Subject: Crop-spraying drones for the district plant protection stations

Dear design office,

Our provincial plant protection service is preparing a tender for a battery-powered, six-rotor drone that sprays field crops. We expect to call off about 2,000 a year for village co-operatives, which now spray by knapsack and expose their people to the liquid.

It must carry 16 L of spray liquid and weigh no more than 20 kg dry with its batteries, so that two people can lift it. It should stay up for 12 minutes on one charge, taking off full, and spray at up to 6 L/min. For gusts, total lift must reach 1.8 times the take-off weight. After a broken-off run it has to land again with a full tank.

It travels on a pickup, in a space 1.2 m by 1.2 m and 750 mm high, and one person makes it ready without tools. It starts from a platform 2.7 m across, and nothing may overhang that with the rotors turning. Standing ready, it needs 120 mm of clearance over stubble. The filling opening must be at least 70 mm wide and within reach with the batteries in place.

The stations already own the batteries and chargers. Each machine takes two packs of 22.2 V and 22 Ah, 90 x 65 x 205 mm and 2.55 kg each, with a 250 A anti-spark socket in one end face.

The machines work outdoors in dust, rain and drifting pesticide, and are hosed down daily. District workshops must be able to change a damaged drive or tank.

Price counts as much as performance in the award: we want a sound middle-class machine. We take it that you have what any maker in this trade has: machining, sheet metal, welding, printing and electronics assembly in house, and suppliers of castings, forgings, mouldings, rubber, composites, springs and cable sets.

Regards,
Procurement, Plant Protection Service

**Design reasoning**

**What the rotors must lift**

1. **Weight.** The brief allows 20 + 16 = 36 kg. My mass estimate comes to 22.8 kg dry, so I size for 38.8 kg: 381 N, or 63 N per rotor. The peak case is 147 N per rotor.

2. **Power.** Six 762 mm discs give 2.74 m². The ideal hover power is 63 N x √(63 / (2 x 1.2 x 0.456)) = 0.48 kW per rotor, 2.9 kW in all. At about 63% overall efficiency the packs give 4.6 kW, or 103 A at 44.4 V.

**A 2.4 m machine in a 1.2 m space**

3. **Six single rotors in a flat ring.** Three arms with stacked pairs could carry 1.2 m propellers on the 2.7 m platform, with about the same disc area as six of 0.86 m. But blades 575 mm long need outer arms of about 600 mm. Hanging, with guard and pin drop, these put the arm axis 694 mm up, and the satellite receiver's 140 mm on top breaks the 750 mm limit. I place six rotors at 825 mm radius, which leaves 63 mm between discs and sweeps 2,412 mm.

4. **Fold halfway out, at 455 mm.** A hinge at the shell, 170 mm out, would leave 655 mm of arm hanging. With guard and pin drop that needs 748 mm before the receiver is added. With 370 mm outboard of the fold, the arm axis sits at 510 mm and the hanging guards clear the ground by about 45 mm.

5. **Fold downward.** In a sideways fold, lift would bend the hinge across its pin. Here lift presses the raised tube into a half-shell nose. At peak, 147 N x 370 mm = 54 N m. Taken at the nose's tip, 76 mm from the pin, that is 716 N, with about 570 N on the 6 mm pin.

6. **Lock with a threaded sleeve.** It stays captive on the tube, slides up and takes 3.5 turns of 7 mm pitch by hand. Its cone draws nose and tube together. An O-ring keeps it where it is left. A red band is painted on the nose, 28 to 33 mm out from the pin. The tight sleeve, whose mouth stands at 25.5 mm, hides it; half a turn looser, the band begins to show.

**Arms and hub**

7. **Inner tubes of carbon-epoxy, outer ones of phenolic laminate, all 40 x 1.5 mm.** Neither corrodes in spray. Laminate insulates and costs less, but inboard of the fold it is too weak and too soft; see the check. The carbon, half its plies lengthwise, lies between glass plies of 0.1 mm, and its cut edges are sealed with epoxy, which insulates it from the aluminium round it. Aluminium tubes of this size would add 0.83 kg (0.38 L x 1.1 kg/L + 0.32 L x 1.3 kg/L).

8. **Two 3 mm laminate plates, 46 mm apart.** Extruded aluminium clamps between them hold the tubes. The peak moment of 104 N m at a clamp's middle becomes 2.1 kN in each plate. Dowels set each tube's roll and reach.

**Drives that come off alone**

9. **Direct drive.** A bought stator and magnet ring give 2.4 N m lasting and 5 N m peak. Hover needs about 2.1 N m at 2,900 rpm, and 147 N needs about 4.9 N m at 4,400 rpm, both with a rotor efficiency of 0.75. At 100 rpm/V only freshly charged packs, at 50.4 V, reach that top speed under load. So no reducer is needed. The 80 A controller sees 52 A at peak. The lower of two 6901 bearings, each with a static rating of about 1.4 kN, carries the 147 N.

10. **Cooling and exchange.** Vanes under the bell's roof draw air past the controller and up through the windings. Supply and phases are plugged at the controller; with a small plug in the signal lead too, and the hose pulled from its elbow, a drive comes off without opening the hub.

11. **Folding blades.** Each bolt clamps strap, bush and hub solid, and the blade swings on the bush. The nylon washer under it is glued to the hub, so that it doesn't turn with the blade and wear the aluminium. Spinning throws the blades out; stowed, they lie along the tube in a foam holder on each arm, without which they would swing and knock on the road.

**Liquid, packs and landing**

12. **Tank between the legs, packs on its roof.** The spout stands ahead of the shell, so filling is clear of the packs. The packs slide in from the rear against a padded stop. Tank and packs hang from four leg brackets, 240 N in all.

13. **Rotational moulding for the tank.** Blow moulding would be quicker, but 2,000 a year doesn't call for its costlier tool. Blind moulded bosses take the inserts, so the only openings below the liquid are the outlet and the level sensor.

14. **Legs.** These are 25 x 1 mm tubes of the same carbon-epoxy as the inner tubes, leaning 19°, on foam-cushioned laminate skids.

15. **Spray.** A bought 8 L/min pump feeds a flowmeter and a manifold. A 6 mm hose runs through each arm to a twin nozzle under its motor.

**Leads through a moving joint**

16. Power, signal and hose pass through the hollow fold 18.5 mm from the pin. Folding to 106° draws out 18.5 x 1.85 = 34 mm, which lies as slack in the tubes. Rubber liners round both mouths.

17. Two packs in series, with a 200 A fuse in the link between them, feed an anti-spark plug and six motor branches, each fused at 60 A. Pulling the plug isolates the machine.

**Making**

- Die-cast A380: fold parts, motor parts, propeller hubs, leg sockets, skid tees. At 8,000 to 12,000 a year the tools pay. Walls are drafted; bearing, thread and pin seats are machined.
- Injection moulding: ASA shells, PA6-GF30 blades, guards and rod holders, PC lenses, PP cap.
- 6061-T6: clamps sawn from extrusion, brackets laser-cut, propeller straps stamped.
- Laminate: plates routed, tubes sawn and drilled.
- Carbon-epoxy: inner tubes and legs roll-wrapped by the supplier, sawn, drilled and sealed.
- Stainless steel: shafts, pins and bushes turned.
- HDPE: tank rotationally moulded.
- Foam and rubber: moulded, die-cut or, for the skid cushions, sawn.
- Bought: stators and magnet rings, controllers, pump, sensors, nozzles, fittings, bearings and fasteners.
- Balancing: each bell, with its magnets and shaft, to G6.3 by putty between the vanes; blades fitted in pairs matched within 5 g mm.

**Assembly and service**

1. Screw saddles, leg sockets, belly shell and power board to the lower plate.
2. Lay in the inner tubes, clamp them, and add the upper plate and mast.
3. Fit the two landing gears with their tank brackets.
4. Build each outer arm with its drive, propeller and sleeve, draw in its leads and pin it.
5. Plug up the hub and close the canopy.
6. Lift the equipped tank in from below, then fit guards and spray rods, which reach under it when folded.
7. Slide in the packs.

With the arms raised and hoses and leads parted, the tank comes off downward after four nuts.

**Check against the brief**

- 16 L: to be shown by filling a tank. It has about 18 L to the brim by estimate, but the beads across its roof trap some 0.6 L of air, which leaves less than a tenth to spare. If it falls short, the beads need gaps that let the air through to the neck. The load path is to be tested.
- 20 kg dry: missed, about 22.8 kg. The packs are given and I see no cheap way to save 2.8 kg elsewhere, so I ask the buyer whether two people may lift 11.4 kg each.
- 12 minutes: to be tested. Hovering full throughout takes 0.92 of 0.98 kWh, a thin margin.
- Lift of 1.8 times weight: to be tested. On freshly charged packs the rotors should give at least 2, and less as the packs empty. The thrust limit that spares the fuse allows 1.8 times for up to 10 s, then only 1.5 times for a minute; flights in gusts have to show whether that is enough. At 114 N each, an inner tube of laminate would see 57 MPa at its 11 mm hose hole (114 N x 635 mm x 21.1 / 26,900 mm⁴), before the rise at the hole's edge, which is too near its strength. In carbon-epoxy, 1.3 mm of the 1.5 mm wall carry, so it is 66 MPa. Fourfold at the hole's edge that makes 264 MPa, and 340 MPa at the 147 N peak; I order the tubes for 500 MPa along their length. In hover the arm bends up by about 5 mm, where laminate throughout would give 30 mm. The arm still needs a proof load before flight.
- 6 L/min: to be tested with the nozzles; the pump gives 8.
- Full-tank landing: to be tested. At twice the weight on four legs, a leg of laminate would see about 65 MPa if the tank doesn't brace it, more than the arms. In carbon-epoxy, 0.8 mm of the 1 mm wall carry, so it is about 81 MPa, or 324 MPa fourfold at a bolt hole, of the same 500 MPa. A drop test has to confirm it. If only its end cushions bear, a laminate skid sees about 62 MPa beside the tee (190 N x 123 mm / 375 mm³), again too near its strength; it needs a thicker wall or carbon-epoxy before release.
- Transport space: met, about 1.09 x 1.01 x 0.65 m.
- Platform: met, 2.41 m.
- Ready without tools: no step needs one, as holders, arms and sleeves are all worked by hand. Whether one person can hold an arm up and screw on its sleeve has to be tried, with the fold catch once it is drawn.
- Clearance: to be tested with a full tank. It is 137 mm under the pump before legs and cushions give way.
- Filling: met, 80 mm wide against 70, and 127 mm ahead of the packs.
- Station packs: met, side by side on a 182 mm wide seat.
- Rain, dust, pesticide and hosing: to be tested.
- Exchange of drive and tank: missed. A drive's supply and phases part at plugs, but its signal lead and the tank's leads to pump and sensors don't. Small sealed plugs have to be chosen for them, and room found in the motor bases and behind the tank; then both exchanges have to be tried.
- Price: not costed. Supplier prices are needed before the bid, first for drives and carbon tubes.

Other weak spots: full thrust on all rotors draws 314 A, which fuse and plugs bear only for seconds. A fuse that opens in flight drops the machine, so the flight controller cuts total thrust to 1.8 times the take-off weight after 1 s (103 A x 1.8^1.5 = 249 A), and after 10 s to 1.5 times (189 A) for the next minute. The fuse's curve has to bear out these times before flight. The fold's washers don't brake a falling arm, so it is lowered by hand. Safe lowering is missed: once the sleeve is off, about 1.3 kg at 370 mm pull the arm down with 5 N m. A spring catch at each fold must hold the raised arm until a hand has it and releases the catch; its shape, clear of the sleeve's way and of the fold's, has to be worked out.

Still missing from the model that follows:

- Fold catches, stronger skids, and plugs in the signal, pump and sensor leads: no release without them.
- Weight: release waits for the buyer's answer.

design.py (build123d, millimetres) builds the pieces and their assembly, and ends with product, the parts list, where each made piece names the folder of its shop programs. Its other words: bodies: what moves as one, the first standing still; joins: how the copies of a body hold; joints: a tree, each at 0 in the pose drawn; stops: copies that meet at the end of a range; cables: drawn only; order: each copy with the way it comes from, and how far; show: about six seconds of the product at work; carries: the load of its use; yearly: how many are made in a year; spec: the ratings, loads, sizes and flows of such a product; drives: what moves each axis; tools: tool points with their payload; balances: it walks, flies, swims or balances; tolerances: datums, sizes and fits that matter, by piece. Part 1 of 4:

FILE: design.py
"""Six-rotor crop sprayer, 16 L, folded for transport. The filler end (-y) is the front."""

import math
from collections import namedtuple
from functools import cache

from build123d import *


# ---- Layout
ARMS = range(6)  # arm 0 points along +x, the others follow anticlockwise
ARM_STEP = 60
ARM_Z = 510  # tube axes and shell seam above the floor
FOLD_R, ROTOR_R = 455, 825
REACH = ROTOR_R - FOLD_R
FOLD_STOP = 106
FOLD_POSE = [104, 97.5, 101, 97, 97, 101.5]
SLEEVE_POSE = [126, 128, 124, 56, 160, 138]
HOLDER_POSE = {0: 78, 1: 78, 2: 78, 3: 144, 4: 78, 5: 78}  # blade holders, from the fold pin
ROTOR_POSE = [0, 0, 0, -0.5, 0, 0]
BLADE_TOE = [2, 2, 2, 2.5, 2, 2]  # folded blades point slightly inward
DRAFT, CORE_DRAFT = 1.5, 0.6
RIM_CUT, RIM_BAND = 0.35, 3.5  # turned off the rim of a round casting, with its gate
GRIP, FOAM_GRIP = 0.2, 0.8  # a side, where rubber or foam is pushed on
PLUG_PRESS = 0.04
SEAL_RIM, SEAL_T = 2.5, 1.5  # flange of a grommet
LEAD_IN = 0.6
PITCH = {3: 0.5, 4: 0.7, 5: 0.8, 6: 1.0}  # ISO metric coarse
CLEAR = {3: 3.4, 4: 4.5, 5: 5.5}

TUBE_D, TUBE_WALL, TUBE_SEAT = 40, 1.5, 40.1
INNER_FROM, INNER_LEN = 95, 350
OUTER_FROM, OUTER_LEN = 30, 290
LEG_D, SKID_D, ROD_D, THIN_WALL, SKID_WALL = 25, 20, 14, 1, 1.5
HOSE_D, HOSE_EXIT_X, HOSE_EXIT_D = 6, -74, 11  # the spray hose leaves the arm under the motor clamp
HOSE_ENTRY_R = 190  # it enters the arm from below, outside the electronics bay
DOWEL_D, DOWEL_LEN, DOWEL_FOOT, DOWEL_HOLE = 4, 8, -26, 4.1  # ISO 2338; sets the roll and reach of each tube in its saddle
TUBE_BORE = TUBE_D - 2 * TUBE_WALL
BUNG_D, BUNG_T, BUNG_BORE = TUBE_BORE + 2 * FOAM_GRIP, 12, 10  # shuts the tube's root round the leads

# ---- Hub, about the centre at tube height
PLATE_T, PLATE_IN = 3, 23
PLATE_HALF = [(38, -132), (47, -144), (101, -113), (136, -86), (143, -56), (148, -31), (148, 31), (143, 56), (136, 86), (101, 113), (47, 144), (38, 132)]
PLATE_CORNER, PLATE_OPENING = 5, 82
CLAMP_R, CLAMP_LEN, CLAMP_W, CLAMP_LEG, CLAMP_GAP = 120, 50, 56, 8, 0.3
CLAMP_SCREW_Y = (CLAMP_W - CLAMP_LEG) / 2
CLAMP_SCREWS = [(x, y) for x in (-17, 17) for y in (-CLAMP_SCREW_Y, CLAMP_SCREW_Y)]
LID_SCREWS = [(0, -CLAMP_SCREW_Y), (0, CLAMP_SCREW_Y)]
SERVICE_Y, SERVICE_D = 72, 20
POSTS = [(x, y) for x in (-43, 43) for y in (-25, 25)]
LOW_POST, HIGH_POST = 20, 18
BOARD_D, BOARD_T, BRANCH_R = 116, 3, 50
TERMINALS, TERMINAL_SIZE, TERMINAL_PITCH, TERMINAL_HOLE = [(-11, 0), (11, 0)], (17, 17, 15), 2.54, 1.5
OUTLET_Y, OUTLET_PITCH = 46, 5  # XT30 sockets of pump and power module
XT60_W, MR60_W = 15.5, 20.5
BOARD_Z = LOW_POST - PLATE_IN
DECK_Z = BOARD_Z + BOARD_T + HIGH_POST
DECK_SIZE, DECK_T = (100, 78), 2
CONTROLLER, POWER_MODULE, RECEIVER, MODULE_Y = (48, 73, 22), (54, 34, 14), (52, 36, 13), 107
PAD_SIZE, PAD_T, PAD_CORNER = (44, 30), 3, 3

# ---- Canopy and belly shell
SHELL_HALF = [(38, -172), (134, -116), (154, -54), (165, -36), (165, 36), (154, 54), (134, 116), (58, 160)]
SHELL_WALL, SHELL_DRAFT, SHELL_CORNER, SHELL_EDGE = 2.2, 3, 8, 5
ROOF = [(-180, 43, 33, 29, 22), (-140, 52, 47, 41, 24), (-70, 62, 59, 52, 28), (0, 66, 62, 55, 30), (70, 65, 59, 52, 28), (125, 60, 49, 43, 25), (170, 56, 35, 31, 22)]  # y, spine half width, heights of spine, wing root, wing edge
ROOF_SPAN, SPINE_FLANK, ROOF_BLEND = 172, 9, 8
BELLY_DEPTH, LIP_H, LIP_T, LIP_PLAY = 40, 3, 1.0, 0.2
ARM_PORT_D = 47
ARM_FACE_R = [165, 167.6, 167.6, 165, 168, 168]
PILLARS, PILLAR_Z = [(x, y) for x in (-30, 30) for y in (-143, 143)], 18
BELLY_BOSSES = [(x, y) for x in (-85, 85) for y in (-49, 49)]
MANIFOLD_BOSSES = [(-28, -16), (28, 16)]
INLET_Y, INLET_SIZE, INLET_BOSSES, INLET_POLE = 142, (34, 17), [(-22, 134), (22, 134)], 7.5
FUSE_Y, FUSE_SIZE, FUSE_SCREW = 108, (46, 24, 20), 17
FLOOR_BOSSES = [*MANIFOLD_BOSSES, *INLET_BOSSES, (0, FUSE_Y - FUSE_SCREW), (0, FUSE_Y + FUSE_SCREW)]
BOSS_D, PILOT_D = 6.4, 2.3
LEG_WAY_X, LEG_WAY, LEG_SEAL_RIM, LEG_SEAL_T, LEG_SEAL_GRIP = 5.5, (42, 34), 3, 3, 0.5
CAMERA_Z, CAMERA_SCREW_X = -19, 14
ANTENNA_Y, ANTENNA_Z, PUCK_LEAD = 78, -14, (-31, -12)
GROMMET_D, GROMMET_BORE, GROMMET_T, GROMMET_LEN = 56, 39, 3, 7

# ---- Folding joint, about the tube axis above the pin
PIN_D, PIN_DROP, PIN_PLAY, PIN_HEAD_D, PIN_HEAD_H, PIN_CROWN = 6, 27, 0.05, 9, 2.2, 1.2
SOCKET_FROM, SOCKET_D, SOCKET_RING, SOCKET_FLAT = -68, 46, (-49, -32), 15
CROSS_X, CROSS_D, CROSS_HALF = (-55, -25), 6, 24
GUSSET_FROM, GUSSET_ANGLE, GUSSET_R, FLAT_BLEND = -20, 30, 12, 2.7  # under the barrel each flat widens toward its ear and is blended into it
BAND_FROM, BAND_TO, BAND_TOP, BAND_FLAT, EAR_HALF = -6, 20, 25.5, 16, 27
EAR_OUTLINE = [(BAND_FROM, BAND_TOP), (BAND_FROM, -18), (-18, -28), (-12, -37), (6, -36), (BAND_TO, -8), (BAND_TO, BAND_TOP)]
CHANNEL_FROM, CHANNEL_TO, CHANNEL_R, CHANNEL_DEPTH, COLLAR_R, SPLIT_GAP = -8, 28, 22.7, 45, 24.6, 0.05
NARROW_FROM, NARROW_ANGLE, HAUNCH_R, HAUNCH_ANGLE = 9, 20, 11, 60  # past the lug the channel narrows to the tube, and the nose's edges sweep down into the ears
NOSE_ROOT, NOSE_CONE, NOSE_END, NOSE_TIP_R = 23.3, 59, 76, 21.8
THREAD_FROM, THREAD_PITCH, THREAD_TURNS, THREAD_R, THREAD_CREST, THREAD_PLAY = 33.5, 7, 3, 25.3, 2, 0.3
KNUCKLE_FROM, KNUCKLE_BORE, SPIGOT_TO, SPIGOT_D = 0.4, 34, 68, TUBE_BORE - 0.2  # the spigot is bonded in the tube
LUG_D, LUG_HALF, CHEEK_HALF, CHEEK_T, WEB_T = 15, 22.45, 18, 5, 6
KEEL_R, KEEL_STOP_X, KEEL_STOP_R = 25.8, 21, 29  # the keel bears in the sleeve's mouth and keeps its thread in the nose's; its shoulder ends the sleeve's way
WASHER_SEAT_D, WASHER_RIM, FORK_FLARE = 12.3, 0.4, (34, 37, 1)  # the rim keeps the washer in place while the lug enters the fork
HEEL_R, HEEL_W, HEEL_PAD, HEEL_SQUEEZE = 13, 11, (10, 1.5), 0.5  # between the socket's ears
LINER_LEN, LINER_WALL, LINER_RIM, LINER_X = 10, 2, 1.2, (-3, KNUCKLE_FROM)  # rounds both mouths of the joint for the harness
CLOCK_X, CLOCK_PAD_R, CLOCK_PAD_W = 60, 13.5, 8
SLEEVE_FROM, SLEEVE_TO, SLEEVE_D, SLEEVE_END_D, SLEEVE_FLUTES = 22, 88, 59, 49, 12
SLEEVE_MOUTH_D, SLEEVE_THREAD, SLEEVE_RELIEF, SLEEVE_BORE = 53, (31, 54), 64, 40.3
LOCK_TURNS = 3.5  # from clear of the nose's thread to seated on its cone
LOCK_DRAW = THREAD_PITCH / 2  # the cones meet so far short of the sleeve's home, which leaves it the way to draw nose and tube tight
DRAG_X, DRAG_BORE, DRAG_CORD, DRAG_GROOVE_D, DRAG_GROOVE_W = 83, 39.5, 2, 43.4, 2.65

# ---- Rotor drive, about the motor axis at tube height
BASE_D, BASE_TOP, BASE_BOTTOM, BASE_WALL, BASE_NOSE, BASE_NOSE_HALF = 91, -6, -37, 2.5, -47, 24
SADDLE_FROM, SADDLE_R, SADDLE_GAP, SADDLE_HALF = -85, 23, 0.5, 30
TUBE_END = OUTER_FROM + OUTER_LEN - REACH
SADDLE_SCREWS, SADDLE_FINS, SADDLE_DOWEL_X = [(x, y) for x in (-79.5, -69.5) for y in (-25, 25)], (-66, -62, -58), -63
CLAMP_TO, CAP_HOOP_R, CAP_EAR_T, CAP_LUG_TOP, BASE_LUG_FOOT, BASE_RIB_W = -64, 24.5, 3, 13, -14, 8.2  # the screws stand close to the tube, in tall lugs; 1.2 N m
POST_D, POST_TOP, POST_FOOT, STATOR_Z = 30, 19, -12, -1
BEARING_BORE, BEARING_D, BEARING_W, BEARING_RING, BEARING_LAND = 12, 24, 6, 15.8, 21  # 6901
BEARING_SEAT = BEARING_D - 0.01  # K7
STATOR_D, STATOR_H, STATOR_SLOTS, AIR_GAP, MAGNET_D = 81, 20, 36, 0.4, 87
WIRE_WAY_W, WIRE_WAY_FLOOR, WIRE_WAY_END, WIRE_WAY_Z = 20, -17, -38, -11.5  # passes an XT60 plug
AIR_WAYS, AIR_WAY_D = [(29, angle) for angle in (-120, -60, 0, 60, 120)], 13  # radius and angle, under the windings
COVER_SLOTS, COVER_SLOT_W, DRAIN_X = [(26, 40), (32, 34), (38, 20)], 3.5, 37  # y and length; cooling air enters and water leaves
COVER_T, COVER_BOSS = 2.5, 8.5
COVER_RIM = 2.2
COVER_SCREWS = [(x * 27.5, y * 27.5) for x in (-1, 1) for y in (-1, 1)]
ROD_SCREWS = [(x * 11.5, y * 11.5) for x in (-1, 1) for y in (-1, 1)]
ESC_SIZE = (62, 44, 12)
BELL_RIM, BELL_TOP, BELL_T, BELL_BOSS_D, BELL_STOCK = -5, 32, 2.2, 20, 0.4
FAN_Z, FAN_R, FAN_EYE_R, VANES, VANE_T = 23.5, 40, 22, 12, 2.5  # the vanes draw air up through the windings and throw it out under the roof's rim
SHAFT_HEAD_D, SHAFT_HEAD_H, SHAFT_PRESS, SHAFT_PLAY = 15, 4, 0.02, 0.01  # the ground head centres the propeller
SPACER_BORE, SPACER_D, SPACER_LEN = 12.2, 15.6, POST_TOP - POST_FOOT - 2 * BEARING_W
HUB_SCREWS = [(x, y) for x in (-14, 14) for y in (-10, 10)]
HUB_HALF = [(11.5, -47), (13, -26), (19, -15), (19, 15), (13, 26), (11.5, 47)]
HUB_T, HUB_BOSS_D, HUB_TOP, HUB_STOCK, PIVOT_R = 4, 19, 47, 0.4, 35
HUB_PILOT = SHAFT_HEAD_D + 0.02
STRAP_W, STRAP_T, WASHER_T, WAVE_ROOM = 21, 4, 2, 0.9
PROP_D, ROOT_D, ROOT_T, EDGE_LAND = 762, 26, 5.7, 0.8
SHANK_LAND, SHANK_LEN = 4.6, 30  # the edges thicken toward the root, so that the shank enters the eye with a full section
BUSH_D, BUSH_BORE, BUSH_FOOT_D, BUSH_FOOT_T, BUSH_PLAY = 10, 6.2, 14, 2, 0.03  # the bolt clamps strap, bush and hub solid, and the blade swings on the bush; 7 N m
BUSH_LEN = WASHER_T + ROOT_T + WAVE_ROOM
BLADE_Z, BLADE_CONE = HUB_TOP + WASHER_T + ROOT_T / 2, 2  # coned up, the blades clear the lock sleeve in flight and the fold's nose when stowed
BLADE = [(6, 9.5, -9.5, 0, 5), (18, 11, -13, 3, 5.2), (34, 18, -27, 15, 5), (54, 22, -33, 20, 4.4), (95, 23, -34, 17, 4.2), (155, 22, -29, 13, 3.3), (230, 18, -22, 9.5, 2.4), (295, 14, -15, 8, 2), (PROP_D / 2 - PIVOT_R, 9, -9, 7, 1.5)]  # span, leading edge, trailing edge, pitch angle, thickness
LENS_W, LENS_DEPTH, LENS_WALL, LENS_Z, LENS_SCREW_Y = 46, 11, 1.8, -32, 17.5
LENS_FLUTES, LENS_FLUTE_STEP, LENS_EDGE, LENS_HORN = 7, 4.2, 2.4, 3.5
LENS_BOSS_D, LENS_BLEND = 7.8, 1
LAMP_SIZE, LAMP_T, LAMP_LEAD_X = (26, 8), 1.0, -10
GUARD_Z = BASE_BOTTOM - COVER_T - COVER_BOSS
GUARD_T, GUARD_TOP, GUARD_R, GUARD_TOP_R, GUARD_SPAN = 3, 16, 58, 63, 68
SPOKE_W, BAR_SIZE, GUARD_RIM = (16, 6), (4.5, 5.4), (52, 56)  # spokes at hub and bar; bars, radial and across; radii of the rim
RAIL_SIZE, KNOB_D, KNOB_H, PRONG_R, PRONG_H, PRONG_T = (3.5, 4), 8, 4, (27, 36, 38.5), 8, 3
WELL_D, WELL_DEPTH = 9, 0.6  # the well clears the gate scar of the rod holder
GUARD_BARS = [GUARD_SPAN * k / 2 for k in range(-2, 3)]
HOLDER_FLANGE, HOLDER_T, HOLDER_LEN = 33, 3, 38
ROD_TOP, ROD_LEN = GUARD_Z - GUARD_T - HOLDER_T, 160
ROD_SLOT_AT, ROD_SLOT = 60, (26, 7)
NOZZLE_COLLAR, NOZZLE_NECK, NOZZLE_WAY = (17, 11), (14, 13), 4  # diameter and length; bore
BRANCH_D, BRANCH_Y, BRANCH_ANGLE, BRANCH_BEND, BRANCH_END = 13, 17, 45, 14, 39
DRIP_CAP, TIP_CAP, TIP, NOZZLE_RIBS = (19, 12), (18, 9), (8, 4), 8  # diameter and length
ELBOW_AT, ELBOW_LEAN, ELBOW_LEG = (-26, 0, ROD_TOP - 8), 15, 17

# ---- Foam blade holder, about the tube axis; y points to the blades
FOAM_T, FOAM_CORNER, JAW_CORNER = 20, 8, 3
FOAM_HALF = [(24, -15), (29, -33), (45, -33), (62, 22), (56, 82)]
CLIP_D, CLIP_MOUTH = 38, 33  # it squeezes the tube by 1 a side
NOTCH_W, NOTCH_R, NOTCHES, NOTCH_STEP = 21, (15, 35), 4, 54  # triangular reliefs part the clip into five fingers, which give way over the lock sleeve
HOLDER_FREE, HOLDER_SWING = REACH + PIVOT_R - PROP_D / 2 - FOAM_T - 1, 25  # where it is past the blades' tips, and how far it is swung aside
WINDOW, WINDOW_Y, WINDOW_WEB, WINDOW_CORNER = (40, 18), 61, 10, 2  # one for each blade

# ---- Landing gear
SKID_X, SKID_Z, SKID_LEN, LEG_Y, LEG_LEAN = 277, 20, 520, 66, 19
CUSHION_D, CUSHION_LEN, CUSHION_Y = 40, 94, 208
CUSHION_WALL = (CUSHION_D - SKID_D) / 2 + FOAM_GRIP
TEE_LEN, TEE_D, TEE_COLLAR, TEE_SPIGOT, TEE_SCREW_Y = 38, 26.5, 20, 28, 15.5
FOOT_SIZE, FOOT_T, FOOT_D, FOOT_LEN, FOOT_STOP = (37, 47), 7, 32, 34, 7  # leg socket
FOOT_SCREWS, FOOT_PIN = [(x, y) for x in (-12, 12) for y in (-18, 18)], 27
LEG_SEAT = LEG_D + 0.1
LEG_RISE = (ARM_Z - PLATE_IN - PLATE_T - SKID_Z) / math.cos(math.radians(LEG_LEAN))
LEG_LEN = round(LEG_RISE - TEE_COLLAR - FOOT_STOP, 1)
BRACKET_T, BRACKET_WALL, BRACKET_EAR, BRACKET_JAWS, BRACKET_SLIT, PINCH_X = 10, 2, 22.5, 11, 1.6, 18
EYE_R, EYE_T, EYE_FLARE, EYE_SEAT, EYE_BLEND, HANGER_POST = 5.5, 7, 12, 5, 2.5, 12  # the arm tapers to an eye with level faces, over a spacer
TIE_AT, TIE_R = 418, 7.5  # up the rear legs
TIE_REACH = LEG_D / 2 + TIE_R

# ---- Tank, about the floor
TANK_HALF = [(70, -199), (125, -186), (181, -128), (181, 128), (125, 186), (70, 199)]
TANK_BOTTOM, TANK_CHINE, TANK_SHOULDER, TANK_TOP, TANK_WALL, TANK_EDGE = 205, 222, 262, 365, 3, 8
TANK_LEAN, TANK_FLARE, TANK_CORNER, SPOUT_KEEL, SPOUT_BLEND, LEDGE_BLEND = 8, 55, 35, 16, 10, 4
LEDGE_Z, WAIST_X, WAIST_Y, WAIST_LEAN, HANGER_X = 243, 152, 92, 7, 166
LUG_Z, LUG_W, HANGER_BUSH, HANGER_FLANGE, HANGER_WASHER = 227, 44, (6.6, 9), (16, 1.5), (20, 1.5)  # the tank rests on washers under four moulded lugs
BEAD_Y, BEAD_W, BEAD_DEPTH, BEAD_LEAN, BEAD_EDGE = 70, 34, 14, 20, 6  # three beads stiffen the roof under the packs
SPOUT_Y, SPOUT_R, SPOUT_ROOT_Z, SPOUT_TIP_Z = -270, 57, 296, 340
SPOUT_WAIST_Y, SPOUT_FLARE, SPOUT_SWEEP = -218, 35, 45
NECK_D, NECK_TOP, NECK_STOCK, MOUTH_D = 94, 391, 0.5, 80
NECK_PITCH, NECK_RIB, NECK_CREST, NECK_THREAD_Z = 6, 2.3, 1.2, NECK_TOP - 14  # 0.7 of play a side, for the scatter of the moulded neck
CAP_BORE, CAP_MAJOR, CAP_GROOVE, CAP_RELIEF = 95.4, 100.1, 1.5, (3, 9)
GASKET_D = CAP_BORE + 2 * GRIP
SUMP_Y, SUMP_Z, SUMP_RIM, SUMP_FLOOR, LEVEL_X = -20, 188, (290, 190, 60), (116, 60, 20), -40  # the floor is a shallow funnel, which stiffens it
PORT_D, PORT_PITCH, PORT_HOLE_D, PORT_BOSS_D, PORT_BOSS_T = 16, 1.5, 22, 32, 6  # outlet and level sensor screw into spin-welded bosses
PORT_SEAL, PORT_SEAL_T = (19, 30, 2), 1.6  # free and squeezed
INSERT_D, INSERT_LEN, INSERT_HOLE, INSERT_EDGE = 6, 10, 12, 1  # M5 inserts, heat-set in blind moulded bosses; the wall is shut behind them
INSERT_FLANGE = 12, 2  # sunk flush and wider than the holes above it, so that its screw clamps against brass and doesn't draw it out
BOSS_WALL, BOSS_ROOT = 3.3, 1  # the melt gathers round the mould's pins
CAP_D, CAP_H, CAP_T, CAP_RIBS = 105, 22, 2.5, 24
GASKET_SHEET, GASKET_T = 3, 2.4  # free and squeezed
VENT_AT, ANCHOR_AT, VENT_D, ANCHOR_D = (-25, 3), (4, 33), 10, 7
BREATHER_D, VALVE_D, BARB = 4.4, 7, 0.4  # a duckbill valve lets air in and no liquid out
TRAY_W, TRAY_T = 182, 2
TRAY_HALF = [(111, -127), (111, -102), (TRAY_W / 2, -88), (TRAY_W / 2, 88), (111, 102), (111, 127), (84, 127), (60, 104)]
TRAY_SCREWS = [(x, y) for x in (-101, 101) for y in (-117, 117)]  # outside the way of the packs
TRAY_HOLE, UNIT_HOLE, LARGE_WASHER = 9, 7, (5.3, 15, 1.2)  # wide holes take up the tank's shrinkage, which scatters by 1 %; ISO 7093, screwed down with 1 N m
PACK, WEBBING = (90, 205, 65), (25, 1.2)
STOP_ANGLE, STOP_LEN, STOP_PAD = (20, 2), 220, (TRAY_W, 19, 3)  # the packs slide in against its pad
STOP_Y = -PACK[1] / 2 - STOP_PAD[2]
PUMP_Y, PUMP_SCREWS, FOOT_PLATE_T = 125, [(x, y) for x in (-35, 35) for y in (-35, 35)], 3
RADAR_Y, RADAR_Z, RADAR_SCREW_X = -138, 269, 36
METER_X, METER_Z, METER_SCREW_X = 30, 295, 26

# ---- Satellite mast on arm 0
MAST_R, MAST_D, MAST_LEN, MAST_FOOT = 240, 8, 92, 30
RING_W, RING_WALL, RING_SCREW_Y, RING_EAR = 8, 2.5, 26, 5
DISC_D, DISC_T, PUCK_D, PUCK_H = 40, 3, 64, 15

UP, DOWN = (0, 0, 1), (0, 0, -1)
ON_END = (Align.CENTER, Align.CENTER, Align.MIN)
Bore = namedtuple("Bore", "at along d depth thread ream sink", defaults=[0, False, 0])  # thread: tapped length; sink: countersink diameter


def sin(degrees):
    return math.sin(math.radians(degrees))


def cos(degrees):
    return math.cos(math.radians(degrees))


def tan(degrees):
    return math.tan(math.radians(degrees))


def polar(r, degrees):
    return r * cos(degrees), r * sin(degrees)


def both_sides(half):
    """An outline from its right half."""
    return [*half, *((-x, y) for x, y in reversed(half) if x)]


def inset(points, by):
    """An anticlockwise outline with each side moved inward."""
    moved = []
    for before, here, after in zip(points[-1:] + points[:-1], points, points[1:] + points[:1]):
        a, b = (Vector(here) - Vector(before)).normalized(), (Vector(after) - Vector(here)).normalized()
        shift = Vector(-a.Y - b.Y, a.X + b.X) * (by / (1 + a.dot(b)))
        moved.append((here[0] + shift.X, here[1] + shift.Y))
    return moved


def outline(points, plane=Plane.XY, radius=0):
    """A polygon on a plane, its corners rounded."""
    with BuildSketch(plane) as sketch:
        with BuildLine():
            Polyline(points, close=True)
        make_face()
        if radius:
            fillet(sketch.vertices(), radius)
    return sketch.sketch


def spin(points, axis=Axis.Z, mode=Mode.ADD):
    """Revolves (radius, length) points about X or Z."""
    flat = [(x, r) for r, x in points] if axis == Axis.X else points
    revolve(outline(flat, Plane.XZ), axis, mode=mode)


def peg(at, along, d, length, taper=0, mode=Mode.ADD):
    """A round boss or core from a point, narrowing by taper degrees."""
    with Locations(Plane(origin=at, z_dir=along)):
        if taper:
            Cone(d / 2, d / 2 - length * tan(taper), length, align=ON_END, mode=mode)
        else:
            Cylinder(d / 2, length, align=ON_END, mode=mode)


def lead_in(mouth, along, d):
    """A chamfer at the mouth of a bore."""
    peg(mouth, along, d + 2 * LEAD_IN, 2 * LEAD_IN, 45, Mode.SUBTRACT)


def drill(bores):
    """Drilled holes with the drill's point; a thread is drawn at its major diameter."""
    for b in bores:
        core = b.d - PITCH[b.d] if b.thread else b.d
        with Locations(Plane(origin=b.at, z_dir=b.along)):
            Cylinder(core / 2, b.depth, align=ON_END, mode=Mode.SUBTRACT)
            if b.thread:
                Cylinder(b.d / 2, b.thread, align=ON_END, mode=Mode.SUBTRACT)
            if b.sink:
                Cone(b.sink / 2, 0, b.sink / 2, align=ON_END, mode=Mode.SUBTRACT)
            with Locations((0, 0, b.depth)):
                Cone(core / 2, 0, core / 2 / tan(59), align=ON_END, mode=Mode.SUBTRACT)


def spot(place, point=(0, 0, 0)):
    return tuple(round(v, 3) for v in (place * Pos(*point)).position)


def way(place, direction=UP):
    return tuple(round(v, 6) for v in (place * Pos(*direction)).position - place.position)


def facing(at, normal, across=(1, 0, 0)):
    return Location(Plane(origin=at, x_dir=across, z_dir=normal))


def drilled(blank, bores):
    with BuildPart() as piece:
        add(blank)
        drill(bores)
    return piece.part


def tube(d, wall, length, along=(1, 0, 0)):
    with BuildPart() as piece:
        peg((0, 0, 0), along, d, length)
        peg((0, 0, 0), along, d - 2 * wall, length, mode=Mode.SUBTRACT)
    return piece.part


# ======================================================================== Hub

CLAMPS = [Rot(0, 0, ARM_STEP * k) * Pos(CLAMP_R, 0, 0) for k in ARMS]
CLAMP_HOLES = [spot(c, (x, y, 0))[:2] for c in CLAMPS for x, y in CLAMP_SCREWS]
LEG_TOP_X = SKID_X - LEG_RISE * sin(LEG_LEAN)
LEG_PLACES = [Rot(0, 0, turn) * Pos(0, y, 0) for turn in (0, 180) for y in (-LEG_Y, LEG_Y)]
FOOT_HOLES = [spot(p, (LEG_TOP_X + x, y, 0))[:2] for p in LEG_PLACES for x, y in FOOT_SCREWS]
LOWER_PLATE_HOLES = [*((p, CLEAR[4]) for p in CLAMP_HOLES + FOOT_HOLES), *((p, CLEAR[3]) for p in POSTS + BELLY_BOSSES), *((spot(c)[:2], DOWEL_HOLE) for c in CLAMPS), ((0, SERVICE_Y), SERVICE_D)]
LID_HOLES = [spot(c, (x, y, 0))[:2] for c in CLAMPS for x, y in LID_SCREWS]
UPPER_PLATE_HOLES = [(p, CLEAR[4]) for p in LID_HOLES] + [(p, 8) for p in CLAMP_HOLES]


def plate(shape, thickness, holes):
    with BuildPart() as piece:
        with BuildSketch():
            add(shape)
            for at, d in holes:
                with Locations(at):
                    Circle(d / 2, mode=Mode.SUBTRACT)
        extrude(amount=thickness)
    return piece.part


def make_lower_plate():
    return plate(outline(both_sides(PLATE_HALF), radius=PLATE_CORNER), PLATE_T, LOWER_PLATE_HOLES)


def make_upper_plate():
    with BuildPart() as piece:
        add(plate(outline(both_sides(PLATE_HALF), radius=PLATE_CORNER), PLATE_T, UPPER_PLATE_HOLES))
        with BuildSketch() as opening:
            RegularPolygon(PLATE_OPENING, 6, major_radius=False)
            fillet(opening.vertices(), 30)
        extrude(amount=PLATE_T, mode=Mode.SUBTRACT)
    return piece.part


def make_controller_deck():
    with BuildSketch() as shape:
        RectangleRounded(*DECK_SIZE, 8)
    return plate(shape.sketch, DECK_T, [(p, CLEAR[3]) for p in POSTS])


def make_damping_pad():
    with BuildPart() as piece:
        with BuildSketch():
            RectangleRounded(*PAD_SIZE, PAD_CORNER)
        extrude(amount=PAD_T)
    return piece.part


def clamp_section():
    """Half of a root clamp: an arch between two legs, the crown against the plate."""
    with BuildSketch() as section:
        Circle(PLATE_IN - 0.5)
        with Locations((0, PLATE_IN - 1.5)):
            Rectangle(14, 3)
        with GridLocations(CLAMP_W - CLAMP_LEG, 1, 2, 1):
            Rectangle(CLAMP_LEG, 2 * PLATE_IN)
        Circle(TUBE_D / 2, mode=Mode.SUBTRACT)
        split(bisect_by=Plane.XZ.offset(-CLAMP_GAP), keep=Keep.BOTTOM)
        fillet([v for v in section.vertices() if 5 < v.Y < PLATE_IN - 1], 1)
    return section.sketch


def clamp_blank():
    with BuildPart() as piece:
        with BuildSketch(Plane.YZ):
            add(clamp_section())
        extrude(amount=CLAMP_LEN / 2, both=True)
    return piece.part


ROOT_CAP_BORES = [Bore((x, y, PLATE_IN), DOWN, CLEAR[4], PLATE_IN + 1) for x, y in CLAMP_SCREWS] + [Bore((x, y, PLATE_IN), DOWN, 4, 11, 9) for x, y in LID_SCREWS]
ROOT_SADDLE_BORES = [Bore((x, y, PLATE_IN), DOWN, 4, PLATE_IN + 4, PLATE_IN + 2) for x, y in CLAMP_SCREWS] + [Bore((0, 0, PLATE_IN), DOWN, DOWEL_D, 6, ream=True)]


def make_root_cap():
    return drilled(clamp_blank(), ROOT_CAP_BORES)


def make_root_saddle():
    return drilled(clamp_blank(), ROOT_SADDLE_BORES)


BRANCH_PINS = [[spot(Rot(0, 0, ARM_STEP * k), (BRANCH_R - 7, y, 0))[:2] for y in (-3.6, 3.6)] for k in ARMS]  # XT60PW
TERMINAL_PINS = [((i - 2.5) * TERMINAL_PITCH, (j - 2.5) * TERMINAL_PITCH) for i in range(6) for j in range(6)]  # press-fit
OUTLET_PINS = [(0, side * (OUTLET_Y + step * OUTLET_PITCH / 2)) for side in (1, -1) for step in (1, -1)]
BOARD_HOLES = [*((p, 3.2) for p in POSTS), *((p, 2.7) for pins in BRANCH_PINS for p in pins), *((p, 1.8) for p in OUTLET_PINS), *(((x + u, y + v), TERMINAL_HOLE) for x, y in TERMINALS for u, v in TERMINAL_PINS)]


def make_power_board():
    with BuildSketch() as shape:
        Circle(BOARD_D / 2)
    return plate(shape.sketch, BOARD_T, BOARD_HOLES)


# ======================================================================== Canopy and belly shell

SHELL_PLAN = both_sides(SHELL_HALF)


def shell_walls(wall, height):
    """The drafted side walls from the seam, up or down, wall inside the skin."""
    with BuildPart() as walls:
        lean = abs(height) * tan(SHELL_DRAFT)
        for z, by in ((0, wall), (height, wall + lean)):
            with BuildSketch(Plane.XY.offset(z)):
                add(outline(inset(SHELL_PLAN, by)))
        loft(ruled=True)
        fillet([e for e in walls.edges() if abs(e.center().Z - height / 2) < 1], SHELL_CORNER - wall)
    return walls.part


@cache
def canopy_body(wall=0):
    with BuildPart() as roof:
        for y, half, spine, root, edge in ROOF:
            half -= wall / 3
            with BuildSketch(Plane.XZ.offset(-y)) as section:
                add(outline(both_sides([(ROOF_SPAN, -5), (ROOF_SPAN, edge - wall), (half + SPINE_FLANK, root - wall), (half, spine - wall)])))
                fillet([v for v in section.vertices() if abs(v.X) < ROOF_SPAN - 1], ROOF_BLEND)
        loft()
    with BuildPart() as body:
        add(shell_walls(wall, 70))
        add(roof.part, mode=Mode.INTERSECT)
        walls = [f for f in body.faces() if abs(f.normal_at().Z) < 0.2]
        brow = [e for f in walls for e in f.edges() if e.bounding_box().min.Z > 10]
        fillet(brow, SHELL_EDGE - wall)
    return body.part


@cache
def belly_body(wall=0):
    with BuildPart() as body:
        add(shell_walls(wall, wall - BELLY_DEPTH))
        fillet(body.edges().group_by(Axis.Z)[0], SHELL_EDGE - wall)
    return body.part


def arm_ports(d=ARM_PORT_D, mode=Mode.SUBTRACT):
    for k in ARMS:
        peg((*polar(150, ARM_STEP * k), 0), (*polar(1, ARM_STEP * k), 0), d, 25, mode=mode)


def make_canopy():
    with BuildPart() as room:
        add(canopy_body(SHELL_WALL))
        add(shell_walls(SHELL_WALL - LIP_T, LIP_H + LIP_PLAY))
        for x, y in PILLARS:
            peg((x, y, PILLAR_Z), UP, 7.4, 40, -CORE_DRAFT, Mode.SUBTRACT)
            peg((x, y, PILLAR_Z), UP, 4, 6)
            peg((x, y, PILLAR_Z + 6), UP, 3.8, 17, CORE_DRAFT)
    with BuildPart() as piece:
        add(canopy_body())
        add(room.part, mode=Mode.SUBTRACT)
        arm_ports()
    return piece.part


def on_wall(start, end, share, z):
    """A place on the belly's skin, over the side of the outline from start to end; z points out."""
    run = Vector(end) - Vector(start)
    out = Vector(run.Y, -run.X).normalized()
    at = Vector(start) + run * share + out * z * tan(SHELL_DRAFT) + Vector(0, 0, z)
    return facing(at, out * cos(SHELL_DRAFT) - Vector(0, 0, sin(SHELL_DRAFT)), run)


ANTENNA_SHARE = (ANTENNA_Y - SHELL_HALF[5][1]) / (SHELL_HALF[6][1] - SHELL_HALF[5][1])
CAMERA_PLACE = on_wall(SHELL_PLAN[-1], SHELL_PLAN[0], 0.5, CAMERA_Z)
ANTENNA_PLACES = [on_wall(SHELL_PLAN[5], SHELL_PLAN[6], ANTENNA_SHARE, ANTENNA_Z), on_wall(SHELL_PLAN[9], SHELL_PLAN[10], 1 - ANTENNA_SHARE, ANTENNA_Z)]
PUCK_LEAD_PLACE = on_wall(SHELL_PLAN[3], SHELL_PLAN[4], 0.5, PUCK_LEAD[1]) * Pos(PUCK_LEAD[0], 0, 0)
BELLY_BORES = [Bore(spot(p, (0, 0, 0.2)), way(p, DOWN), d, SHELL_WALL + 1.2) for p, d in [
    *((CAMERA_PLACE * Pos(x, 0, 0), CLEAR[3]) for x in (-CAMERA_SCREW_X, CAMERA_SCREW_X)), (CAMERA_PLACE * Pos(0, 6, 0), 8),
    *((p, 6.5) for p in ANTENNA_PLACES), (PUCK_LEAD_PLACE, 5)]]


def belly_windows(mode=Mode.SUBTRACT):
    """Ways through the floor for legs, leads and the main socket."""
    with BuildSketch(Plane.XY.offset(-BELLY_DEPTH)) as ways:
        with Locations((0, SERVICE_Y)):
            Circle(SERVICE_D / 2)
        with Locations([p * Pos(LEG_TOP_X + LEG_WAY_X, 0, 0) for p in LEG_PLACES]):
            SlotOverall(*LEG_WAY)
        with Locations((0, INLET_Y)):
            RectangleRounded(INLET_SIZE[0] + 0.6, INLET_SIZE[1] + 0.6, 2)
    extrude(ways.sketch, SHELL_WALL + 0.7, mode=mode)


@cache
def belly_moulding():
    floor = SHELL_WALL - BELLY_DEPTH
    with BuildPart() as piece:
        add(belly_body())
        add(shell_walls(SHELL_WALL - LIP_T + LIP_PLAY, LIP_H))
        add(belly_body(SHELL_WALL), mode=Mode.SUBTRACT)
        extrude(belly_body(SHELL_WALL).faces().sort_by(Axis.Z)[-1], LIP_H, dir=UP, mode=Mode.SUBTRACT)
        arm_ports()
        for x, y in PILLARS:
            peg((x, y, PILLAR_Z), DOWN, 10.4, PILLAR_Z - floor, -CORE_DRAFT * 2)
            peg((x, y, PILLAR_Z - 3), DOWN, 7, BELLY_DEPTH + PILLAR_Z, -CORE_DRAFT * 2, Mode.SUBTRACT)
            peg((x, y, PILLAR_Z), DOWN, CLEAR[3], 3, mode=Mode.SUBTRACT)
        for x, y in BELLY_BOSSES:
            top = -PLATE_IN - PLATE_T
            peg((x, y, top), DOWN, BOSS_D, top - floor, -CORE_DRAFT)
            peg((x, y, top), DOWN, PILOT_D + 0.1, top - floor, CORE_DRAFT, Mode.SUBTRACT)
        for x, y in FLOOR_BOSSES:
            peg((x, y, floor), UP, BOSS_D, 6, CORE_DRAFT)
            peg((x, y, -BELLY_DEPTH), UP, PILOT_D, 9, mode=Mode.SUBTRACT)
        belly_windows()
    return piece.part


def make_belly_shell():
    return drilled(belly_moulding(), BELLY_BORES)


LEG_SEAL_SIZE, LEG_SEAL_HOLE = [v + 2 * LEG_SEAL_RIM for v in LEG_WAY], [v - 2 * LEG_SEAL_GRIP for v in (round(FOOT_D / cos(LEG_LEAN)), FOOT_D)]


def make_leg_seal():
    """A collar, stretched over a leg socket, that shuts the belly round it."""
    with BuildPart() as piece:
        with BuildSketch():
            SlotOverall(*LEG_SEAL_SIZE)
            SlotOverall(*LEG_SEAL_HOLE, mode=Mode.SUBTRACT)
        extrude(amount=LEG_SEAL_T)
    return piece.part


def make_tube_bung():
    return tube(BUNG_D, (BUNG_D - BUNG_BORE) / 2, BUNG_T, UP)


def make_arm_grommet():
    with BuildPart() as piece:
        spin([(GROMMET_BORE / 2, -GROMMET_LEN), (ARM_PORT_D / 2 - 1, -GROMMET_LEN), (ARM_PORT_D / 2, 1 - GROMMET_LEN), (ARM_PORT_D / 2, 0), (GROMMET_D / 2, 0),
              (GROMMET_D / 2, GROMMET_T - 1), (GROMMET_D / 2 - 1, GROMMET_T), (GROMMET_BORE / 2, GROMMET_T)])
    return piece.part


# ======================================================================== Arm and folding joint

INNER_TUBE_BORES = [*(Bore((FOLD_R + x - INNER_FROM, -TUBE_D / 2, 0), (0, 1, 0), CROSS_D + 0.1, TUBE_D + 1) for x in CROSS_X),
                    *(Bore((r - INNER_FROM, 0, -TUBE_D / 2), UP, d, 4) for r, d in ((CLAMP_R, DOWEL_HOLE), (HOSE_ENTRY_R, HOSE_EXIT_D)))]
OUTER_TUBE_BORES = [Bore((x - OUTER_FROM, 0, -TUBE_D / 2), UP, d, 4) for x, d in ((CLOCK_X, 4.2), (REACH + HOSE_EXIT_X, HOSE_EXIT_D), (REACH + SADDLE_DOWEL_X, DOWEL_HOLE))]


def make_inner_tube():
    return drilled(tube(TUBE_D, TUBE_WALL, INNER_LEN), INNER_TUBE_BORES)


def make_outer_tube():
    return drilled(tube(TUBE_D, TUBE_WALL, OUTER_LEN), OUTER_TUBE_BORES)


def helix_rib(section, pitch, start, turns):
    """A right-handed rib about Z; the section is (radius, height) at +x, and the rib begins so many turns past it."""
    rib = Solid.sweep(outline(section, Plane.XZ).face(), Wire([Edge.make_helix(pitch, pitch * turns, section[0][0])]), is_frenet=True)
    return Pos(0, 0, start * pitch) * Rot(0, 0, 360 * start) * rib


def rib_section(root, crest, land):
    """A 60 degree thread form."""
    foot = land / 2 + abs(crest - root) * tan(30)
    return [(root, -foot), (crest, -land / 2), (crest, land / 2), (root, foot)]


def thread_turn(turn, play=0):
    """Half a turn of the coarse lock thread about X, from so many turns past its start at +y."""
    section = rib_section(NOSE_ROOT - 0.5, THREAD_R + play, THREAD_CREST + 2 * play * tan(30))
    return Plane.YZ * Pos(0, 0, THREAD_FROM) * helix_rib(section, THREAD_PITCH, turn, 0.5)


def socket_nose(start):
    """The threaded half shell that lies on the raised tube."""
    with BuildPart() as upper:
        with BuildSketch(Plane.XZ) as flank:
            with BuildLine():
                haunch = CenterArc((CHANNEL_TO + 1, SPLIT_GAP - HAUNCH_R), HAUNCH_R, 90, HAUNCH_ANGLE)
                Polyline(haunch @ 1, (0, (haunch @ 1).Y), (0, TUBE_D), (2 * NOSE_END, TUBE_D), (2 * NOSE_END, SPLIT_GAP), haunch @ 0)
            make_face()
        for side in (1, -1):
            extrude(flank.sketch, EAR_HALF, dir=(0, side, 0), taper=1)
    with BuildPart() as nose:
        spin([(0, start), (NOSE_ROOT - 1, start), (NOSE_ROOT, start + 0.5), (NOSE_ROOT, NOSE_CONE), (NOSE_TIP_R, NOSE_END - 0.4), (NOSE_TIP_R - 0.4, NOSE_END), (0, NOSE_END)], Axis.X)
        spin([(0, start), (COLLAR_R, start), (COLLAR_R, CHANNEL_TO + 0.3), (NOSE_ROOT - 0.3, CHANNEL_TO + 1.6), (0, CHANNEL_TO + 1.6)], Axis.X)
        for turn in range(THREAD_TURNS):
            add(thread_turn(turn))
        add(upper.part, mode=Mode.INTERSECT)
    return nose.part


def socket_channel():
    """The room for the knuckle between the ears, open downward."""
    depth, (start, end, flare) = CHANNEL_DEPTH, FORK_FLARE
    half = lambda down: CHANNEL_R + down * tan(1)
    with BuildPart() as room:
        with BuildSketch(Plane.YZ.offset(CHANNEL_FROM - 15)):
            Circle(CHANNEL_R)
            add(outline(both_sides([(half(depth) + flare, -depth), (half(end) + flare, -end), (half(start), -start), (CHANNEL_R, 0)])))
        extrude(amount=60)
        side = [(BAND_FROM + 3, 24), (BAND_FROM + 2.2, -20), (CHANNEL_FROM, -SOCKET_D / 2), (CHANNEL_FROM - 15, -SOCKET_D / 2), (CHANNEL_FROM - 15, -depth), (CHANNEL_TO + 1.5, -depth), (CHANNEL_TO, 0), (BAND_TO - 1, 24)]
        extrude(outline(side, Plane.XZ), 30, both=True, mode=Mode.INTERSECT)
        wall = [(x, half(depth) - (x - NARROW_FROM) * tan(NARROW_ANGLE)) for x in (depth, -depth)]
        extrude(outline([*wall, *((x, -y) for x, y in reversed(wall))], Plane.XY.offset(-depth)), 2 * depth, dir=UP, taper=1, mode=Mode.INTERSECT)
    return room.part


def socket_flat():
    """The pad for the cross fasteners on the +y side; it leads the arm's bending from the barrel into the ear."""
    half, start, end, foot = SOCKET_FLAT / 2, SOCKET_FROM + 0.5, BAND_FROM + 2, 15
    with BuildSketch() as plan:
        add(outline([(start, half), (start, -half), (GUSSET_FROM, -half), (end, -half - (end - GUSSET_FROM) * tan(GUSSET_ANGLE)), (end, half)]))
        fillet([v for v in plan.vertices() if abs(v.X - GUSSET_FROM) < 0.1], GUSSET_R)
        fillet(plan.vertices().group_by(Axis.X)[0], 1.5)
    with BuildSketch() as beside:
        add(outline([(SOCKET_FROM, 2 * EAR_HALF), (SOCKET_FROM, CROSS_HALF), *((BAND_FROM + y * tan(DRAFT) + 0.1, y) for y in (CROSS_HALF, 2 * EAR_HALF))]))
        fillet(beside.vertices().group_by(Axis.Y)[0].sort_by(Axis.X)[-1], FLAT_BLEND)
    with BuildPart() as flat:
        extrude(Plane.XZ.offset(-foot) * plan.sketch, CROSS_HALF + FLAT_BLEND - foot, dir=(0, 1, 0), taper=2 * DRAFT)
        extrude(beside.sketch, SOCKET_D, both=True, mode=Mode.SUBTRACT)
    return flat.part


SOCKET_DEPTH = INNER_FROM + INNER_LEN - FOLD_R - SOCKET_FROM
SOCKET_BORES = [*(Bore((x, -CROSS_HALF, 0), (0, 1, 0), CROSS_D + 0.1, 2 * CROSS_HALF + 1) for x in CROSS_X),
                Bore((0, -EAR_HALF, -PIN_DROP), (0, 1, 0), PIN_D, 2 * EAR_HALF + 1, ream=True)]


@cache
def fold_socket_casting():
    r, (ring_from, ring_to) = SOCKET_D / 2, SOCKET_RING
    with BuildPart() as band:
        for side in (1, -1):
            extrude(outline(EAR_OUTLINE, Plane.XZ, 3), EAR_HALF, dir=(0, side, 0), taper=DRAFT)
        extrude(outline(both_sides([(EAR_HALF, -40), (EAR_HALF, 9), (BAND_FLAT, BAND_TOP - 0.4), (BAND_FLAT, 30)]), Plane.YZ), 30, both=True, mode=Mode.INTERSECT)
    with BuildPart() as piece:
        spin([(0, SOCKET_FROM), (r, SOCKET_FROM), (r + 0.5, SOCKET_FROM + 0.5), (r + 0.5, ring_from - 0.3), (r, ring_from), (r + 0.5, ring_from + 0.3),
              (r + 0.5, ring_to - 0.3), (r, ring_to), (r, 0), (0, 0)], Axis.X)
        mirror(add(socket_flat()), Plane.XZ)
        add(band.part)
        add(socket_nose(BAND_TO - 2))
        add(socket_channel(), mode=Mode.SUBTRACT)
        with BuildSketch(Plane.YZ.offset(NARROW_FROM)):  # the raised tube's seat, open downward
            Circle(TUBE_SEAT / 2)
            add(outline(both_sides([(TUBE_SEAT / 2 + CHANNEL_DEPTH * tan(DRAFT), -CHANNEL_DEPTH), (TUBE_SEAT / 2, 0)])))
        extrude(amount=NOSE_END, mode=Mode.SUBTRACT)
        peg((SOCKET_FROM, 0, 0), (1, 0, 0), TUBE_SEAT - 0.6, SOCKET_DEPTH - 0.3, CORE_DRAFT, Mode.SUBTRACT)
        peg((SOCKET_FROM + SOCKET_DEPTH - 1, 0, 0), (1, 0, 0), TUBE_BORE, 9, CORE_DRAFT, Mode.SUBTRACT)
    return piece.part

def make_fold_socket():
    """A red band is painted on its nose, 28 to 33 mm out from the pin; only the tight sleeve hides it."""
    with BuildPart() as piece:
        add(fold_socket_casting())
        spin([(0, SOCKET_FROM), (TUBE_SEAT / 2 + 0.5, SOCKET_FROM), (TUBE_SEAT / 2, SOCKET_FROM + 0.5), (TUBE_SEAT / 2, SOCKET_FROM + SOCKET_DEPTH), (0, SOCKET_FROM + SOCKET_DEPTH)], Axis.X, Mode.SUBTRACT)
        drill(SOCKET_BORES)
    return piece.part


HEEL = Pos(0, 0, -PIN_DROP) * Rot(0, -FOLD_STOP, 0) * Pos(-HEEL_R, 0, PIN_DROP - SOCKET_D / 2 - HEEL_PAD[1] + HEEL_SQUEEZE)  # the seat of the pad
KNUCKLE_BORES = [Bore((0, -LUG_HALF, -PIN_DROP), (0, 1, 0), PIN_D, 2 * LUG_HALF + 1, ream=True), Bore((CLOCK_X, 0, -SPIGOT_D / 2), UP, 4, 9, 7)]


def knuckle_core():
    with BuildPart() as core:
        peg((KNUCKLE_FROM, 0, 0), (1, 0, 0), KNUCKLE_BORE, SPIGOT_TO - KNUCKLE_FROM, 2 * CORE_DRAFT)
        with BuildSketch(Plane.YZ.offset(SPIGOT_TO)):  # a pad for the thread of the clocking screw
            with Locations((0, -CLOCK_PAD_R)):
                RectangleRounded(CLOCK_PAD_W, CLOCK_PAD_W, 2, align=(Align.CENTER, Align.MAX))
        extrude(amount=2 * (CLOCK_X - SPIGOT_TO), taper=DRAFT, mode=Mode.SUBTRACT)
    return core.part


@cache
def fold_knuckle_casting():
    """A plug, flush with the outer tube, over the hinge lug; its padded heel meets the socket's barrel at the end of the fold."""
    r, spigot, toe, keel_to = TUBE_D / 2, SPIGOT_D / 2, HEEL_PAD[0] / 2 + 0.5, OUTER_FROM - 0.5
    heel = [spot(HEEL, (x, 0, z))[::2] for x, z in ((HEEL_R, 0), (-toe, 0), (-toe, -3.5), (HEEL_R, -3.5))]
    web = [spot(HEEL, (x, 0, -2))[::2] for x in (HEEL_R, 0.5 - toe)]
    keel = [(KEEL_STOP_X, -KEEL_STOP_R), (KEEL_STOP_X, -KEEL_R), (keel_to - 2, -KEEL_R), (keel_to, 1 - KEEL_R), (keel_to, 1 - r), (CHEEK_T / 2, 1 - r)]
    with BuildPart() as piece:
        spin([(0, KNUCKLE_FROM), (KNUCKLE_BORE / 2, KNUCKLE_FROM), (r, KNUCKLE_FROM + LEAD_IN), (r, OUTER_FROM), (spigot, OUTER_FROM), (spigot, SPIGOT_TO - 4 * LEAD_IN),
              (spigot - LEAD_IN, SPIGOT_TO - 2 * LEAD_IN), (0, SPIGOT_TO)], Axis.X)
        for side in (1, -1):
            peg((0, 0, -PIN_DROP), (0, side, 0), LUG_D, LUG_HALF + WASHER_RIM, 1)
            extrude(outline([(1.2, -PIN_DROP), (1.2 + CHEEK_T, -PIN_DROP), (1.2 + 2 * CHEEK_T, -6), (1.2, -6)], Plane.XZ), CHEEK_HALF, dir=(0, side, 0), taper=DRAFT)
            extrude(outline(heel, Plane.XZ), HEEL_W / 2, dir=(0, side, 0), taper=DRAFT)
        extrude(outline([*web, *keel], Plane.XZ), WEB_T / 2, both=True)
        add(knuckle_core(), mode=Mode.SUBTRACT)
        for side in (1, -1):
            peg((0, side * LUG_HALF, -PIN_DROP), (0, -side, 0), PIN_D - 0.8, LUG_HALF, DRAFT, Mode.SUBTRACT)
            peg((0, side * LUG_HALF, -PIN_DROP), (0, side, 0), WASHER_SEAT_D, WASHER_RIM, mode=Mode.SUBTRACT)
    return piece.part


def make_fold_knuckle():
    return drilled(fold_knuckle_casting(), KNUCKLE_BORES)


FOLD_PIN_BORES = [Bore((0, 0, -2 * EAR_HALF), UP, 4, 13, 10)]


def make_fold_pin():
    r, head, length = (PIN_D - PIN_PLAY) / 2, PIN_HEAD_D / 2, 2 * EAR_HALF
    with BuildPart() as piece:
        spin([(0, -length), (r - 0.3, -length), (r, 0.3 - length), (r, 0), (head, 0), (head, PIN_HEAD_H - PIN_CROWN), (head - PIN_CROWN, PIN_HEAD_H), (0, PIN_HEAD_H)])
        drill(FOLD_PIN_BORES)
    return piece.part


def nose_radius(x):
    return NOSE_ROOT + (NOSE_TIP_R - NOSE_ROOT) * (x - NOSE_CONE) / (NOSE_END - 0.4 - NOSE_CONE)


SLEEVE_MINOR, SLEEVE_MAJOR = NOSE_ROOT + THREAD_PLAY, THREAD_R + THREAD_PLAY
SLEEVE_SEAT = [(nose_radius(x + LOCK_DRAW), x) for x in (SLEEVE_RELIEF, NOSE_END + 2)]


@cache
def lock_sleeve_casting():
    r, start = SLEEVE_D / 2, SLEEVE_THREAD[0]
    with BuildPart() as piece:
        spin([(r, SLEEVE_FROM), (r - 0.9, SLEEVE_RELIEF + 2), (SLEEVE_END_D / 2 + 0.7, SLEEVE_RELIEF + 7), (SLEEVE_END_D / 2, SLEEVE_TO - 1), (SLEEVE_END_D / 2 - 1, SLEEVE_TO),
              (SLEEVE_BORE / 2 - 0.5, SLEEVE_TO), (SLEEVE_BORE / 2 - 0.25, NOSE_END + 1.7), (SLEEVE_SEAT[1][0] - 0.3, NOSE_END + 1.7), (SLEEVE_SEAT[0][0] - 0.4, SLEEVE_RELIEF),
              (SLEEVE_MINOR - 0.3, start), (SLEEVE_MOUTH_D / 2 - 0.4, start - 0.2), (SLEEVE_MOUTH_D / 2, SLEEVE_FROM)], Axis.X)
        with BuildSketch(Plane.YZ.offset(start + 2)):
            with PolarLocations(r + 11.2, SLEEVE_FLUTES):
                Circle(12)
        extrude(amount=SLEEVE_TO - start, taper=-1.2, mode=Mode.SUBTRACT)
    return piece.part


def make_lock_sleeve():
    start, end = SLEEVE_THREAD
    groove_from, groove_to = DRAG_X - DRAG_GROOVE_W / 2, DRAG_X + DRAG_GROOVE_W / 2
    with BuildPart() as piece:
        add(lock_sleeve_casting())
        spin([(0, start - 1), (SLEEVE_MINOR, start - 1), (SLEEVE_MINOR, end), (SLEEVE_MAJOR + 0.2, end), (SLEEVE_MAJOR + 0.2, SLEEVE_RELIEF), *SLEEVE_SEAT, (SLEEVE_BORE / 2, NOSE_END + 2),
              (SLEEVE_BORE / 2, groove_from), (DRAG_GROOVE_D / 2, groove_from), (DRAG_GROOVE_D / 2, groove_to), (SLEEVE_BORE / 2, groove_to), (SLEEVE_BORE / 2, SLEEVE_TO), (0, SLEEVE_TO)], Axis.X, Mode.SUBTRACT)
        spin([(SLEEVE_D / 2 - RIM_CUT, SLEEVE_FROM), (SLEEVE_D, SLEEVE_FROM), (SLEEVE_D, SLEEVE_FROM + RIM_BAND), (SLEEVE_D / 2 - RIM_CUT, SLEEVE_FROM + RIM_BAND)], Axis.X, Mode.SUBTRACT)
        for half in range(-3, 7):
            add(thread_turn(half / 2, play=THREAD_PLAY), mode=Mode.SUBTRACT)
    return piece.part


def make_blade_holder():
    """A closed frame round both blades, on a clip that grips the tube."""
    apex, base = NOTCH_R
    throat = (CLIP_MOUTH / 2, -math.sqrt(CLIP_D ** 2 - CLIP_MOUTH ** 2) / 2)
    with BuildSketch() as plan:
        add(outline(both_sides([(CLIP_MOUTH / 2, 0), throat, *FOAM_HALF])))
        fillet([v for v in plan.vertices() if v.Y > 0], FOAM_CORNER)
        fillet([v for v in plan.vertices() if v.Y < throat[1] - 1], JAW_CORNER)
        Circle(CLIP_D / 2, mode=Mode.SUBTRACT)
    with BuildSketch() as openings:
        with PolarLocations(0, NOTCHES, 90 - NOTCH_STEP * (NOTCHES - 1) / 2, NOTCHES * NOTCH_STEP):
            add(outline([(apex, 0), (base, -NOTCH_W / 2), (base, NOTCH_W / 2)], radius=1))
        with Locations((0, WINDOW_Y)):
            with GridLocations(WINDOW[0] + WINDOW_WEB, 1, 2, 1):
                RectangleRounded(*WINDOW, WINDOW_CORNER)
    with BuildPart() as piece:
        extrude(plan.sketch, FOAM_T, dir=UP, taper=1)
        extrude(openings.sketch, FOAM_T, dir=UP, taper=-1, mode=Mode.SUBTRACT)
    return piece.part


# ======================================================================== Rotor drive

def base_plan(by=0, z=0):
    """The round cup with its square nose toward the tube."""
    with BuildSketch(Plane.XY.offset(z)) as plan:
        Circle(BASE_D / 2 - by)
        Rectangle(-BASE_NOSE - by, 2 * (BASE_NOSE_HALF - by), align=(Align.MAX, Align.CENTER))
        fillet([v for v in plan.vertices() if v.X < BASE_NOSE + by + 0.1], 6 - by)
    return plan.sketch


def clamp_ears(z):
    with BuildSketch(Plane.XY.offset(z)) as plan:
        add(outline([(SADDLE_FROM, -SADDLE_HALF), (CLAMP_TO, -SADDLE_HALF), (-58, -SADDLE_R - 1), (BASE_NOSE, -SADDLE_R - 1), (BASE_NOSE, SADDLE_R + 1), (-58, SADDLE_R + 1), (CLAMP_TO, SADDLE_HALF), (SADDLE_FROM, SADDLE_HALF)], radius=2))
    return plan.sketch


def clamp_lugs(z):
    return outline([(SADDLE_FROM + 0.3, 0.3 - SADDLE_HALF), (CLAMP_TO, 0.3 - SADDLE_HALF), (CLAMP_TO, SADDLE_HALF - 0.3), (SADDLE_FROM + 0.3, SADDLE_HALF - 0.3)], Plane.XY.offset(z), 4)


BASE_HEIGHT = BASE_TOP - BASE_BOTTOM
BASE_LEAN = BASE_HEIGHT * tan(DRAFT)
LENS_PLACE = facing((BASE_NOSE + (BASE_TOP - LENS_Z) * tan(DRAFT), 0, LENS_Z), (-cos(DRAFT), 0, -sin(DRAFT)), (0, -1, 0))
BASE_BORES = [*(Bore((x, y, -SADDLE_GAP), DOWN, 4, 17, 15) for x, y in SADDLE_SCREWS),
              *(Bore((x, y, BASE_BOTTOM), UP, 3, 10, 7.5) for x, y in COVER_SCREWS),
              *(Bore(spot(LENS_PLACE, (x, 0, 0)), way(LENS_PLACE, DOWN), 3, 8.5, 7) for x in (-LENS_SCREW_Y, LENS_SCREW_Y)),
              Bore(spot(LENS_PLACE, (LAMP_LEAD_X, 0, 0)), way(LENS_PLACE, DOWN), 6, 5),
              Bore((SADDLE_DOWEL_X, 0, DOWEL_FOOT), UP, DOWEL_D, DOWEL_LEN + 1, ream=True)]
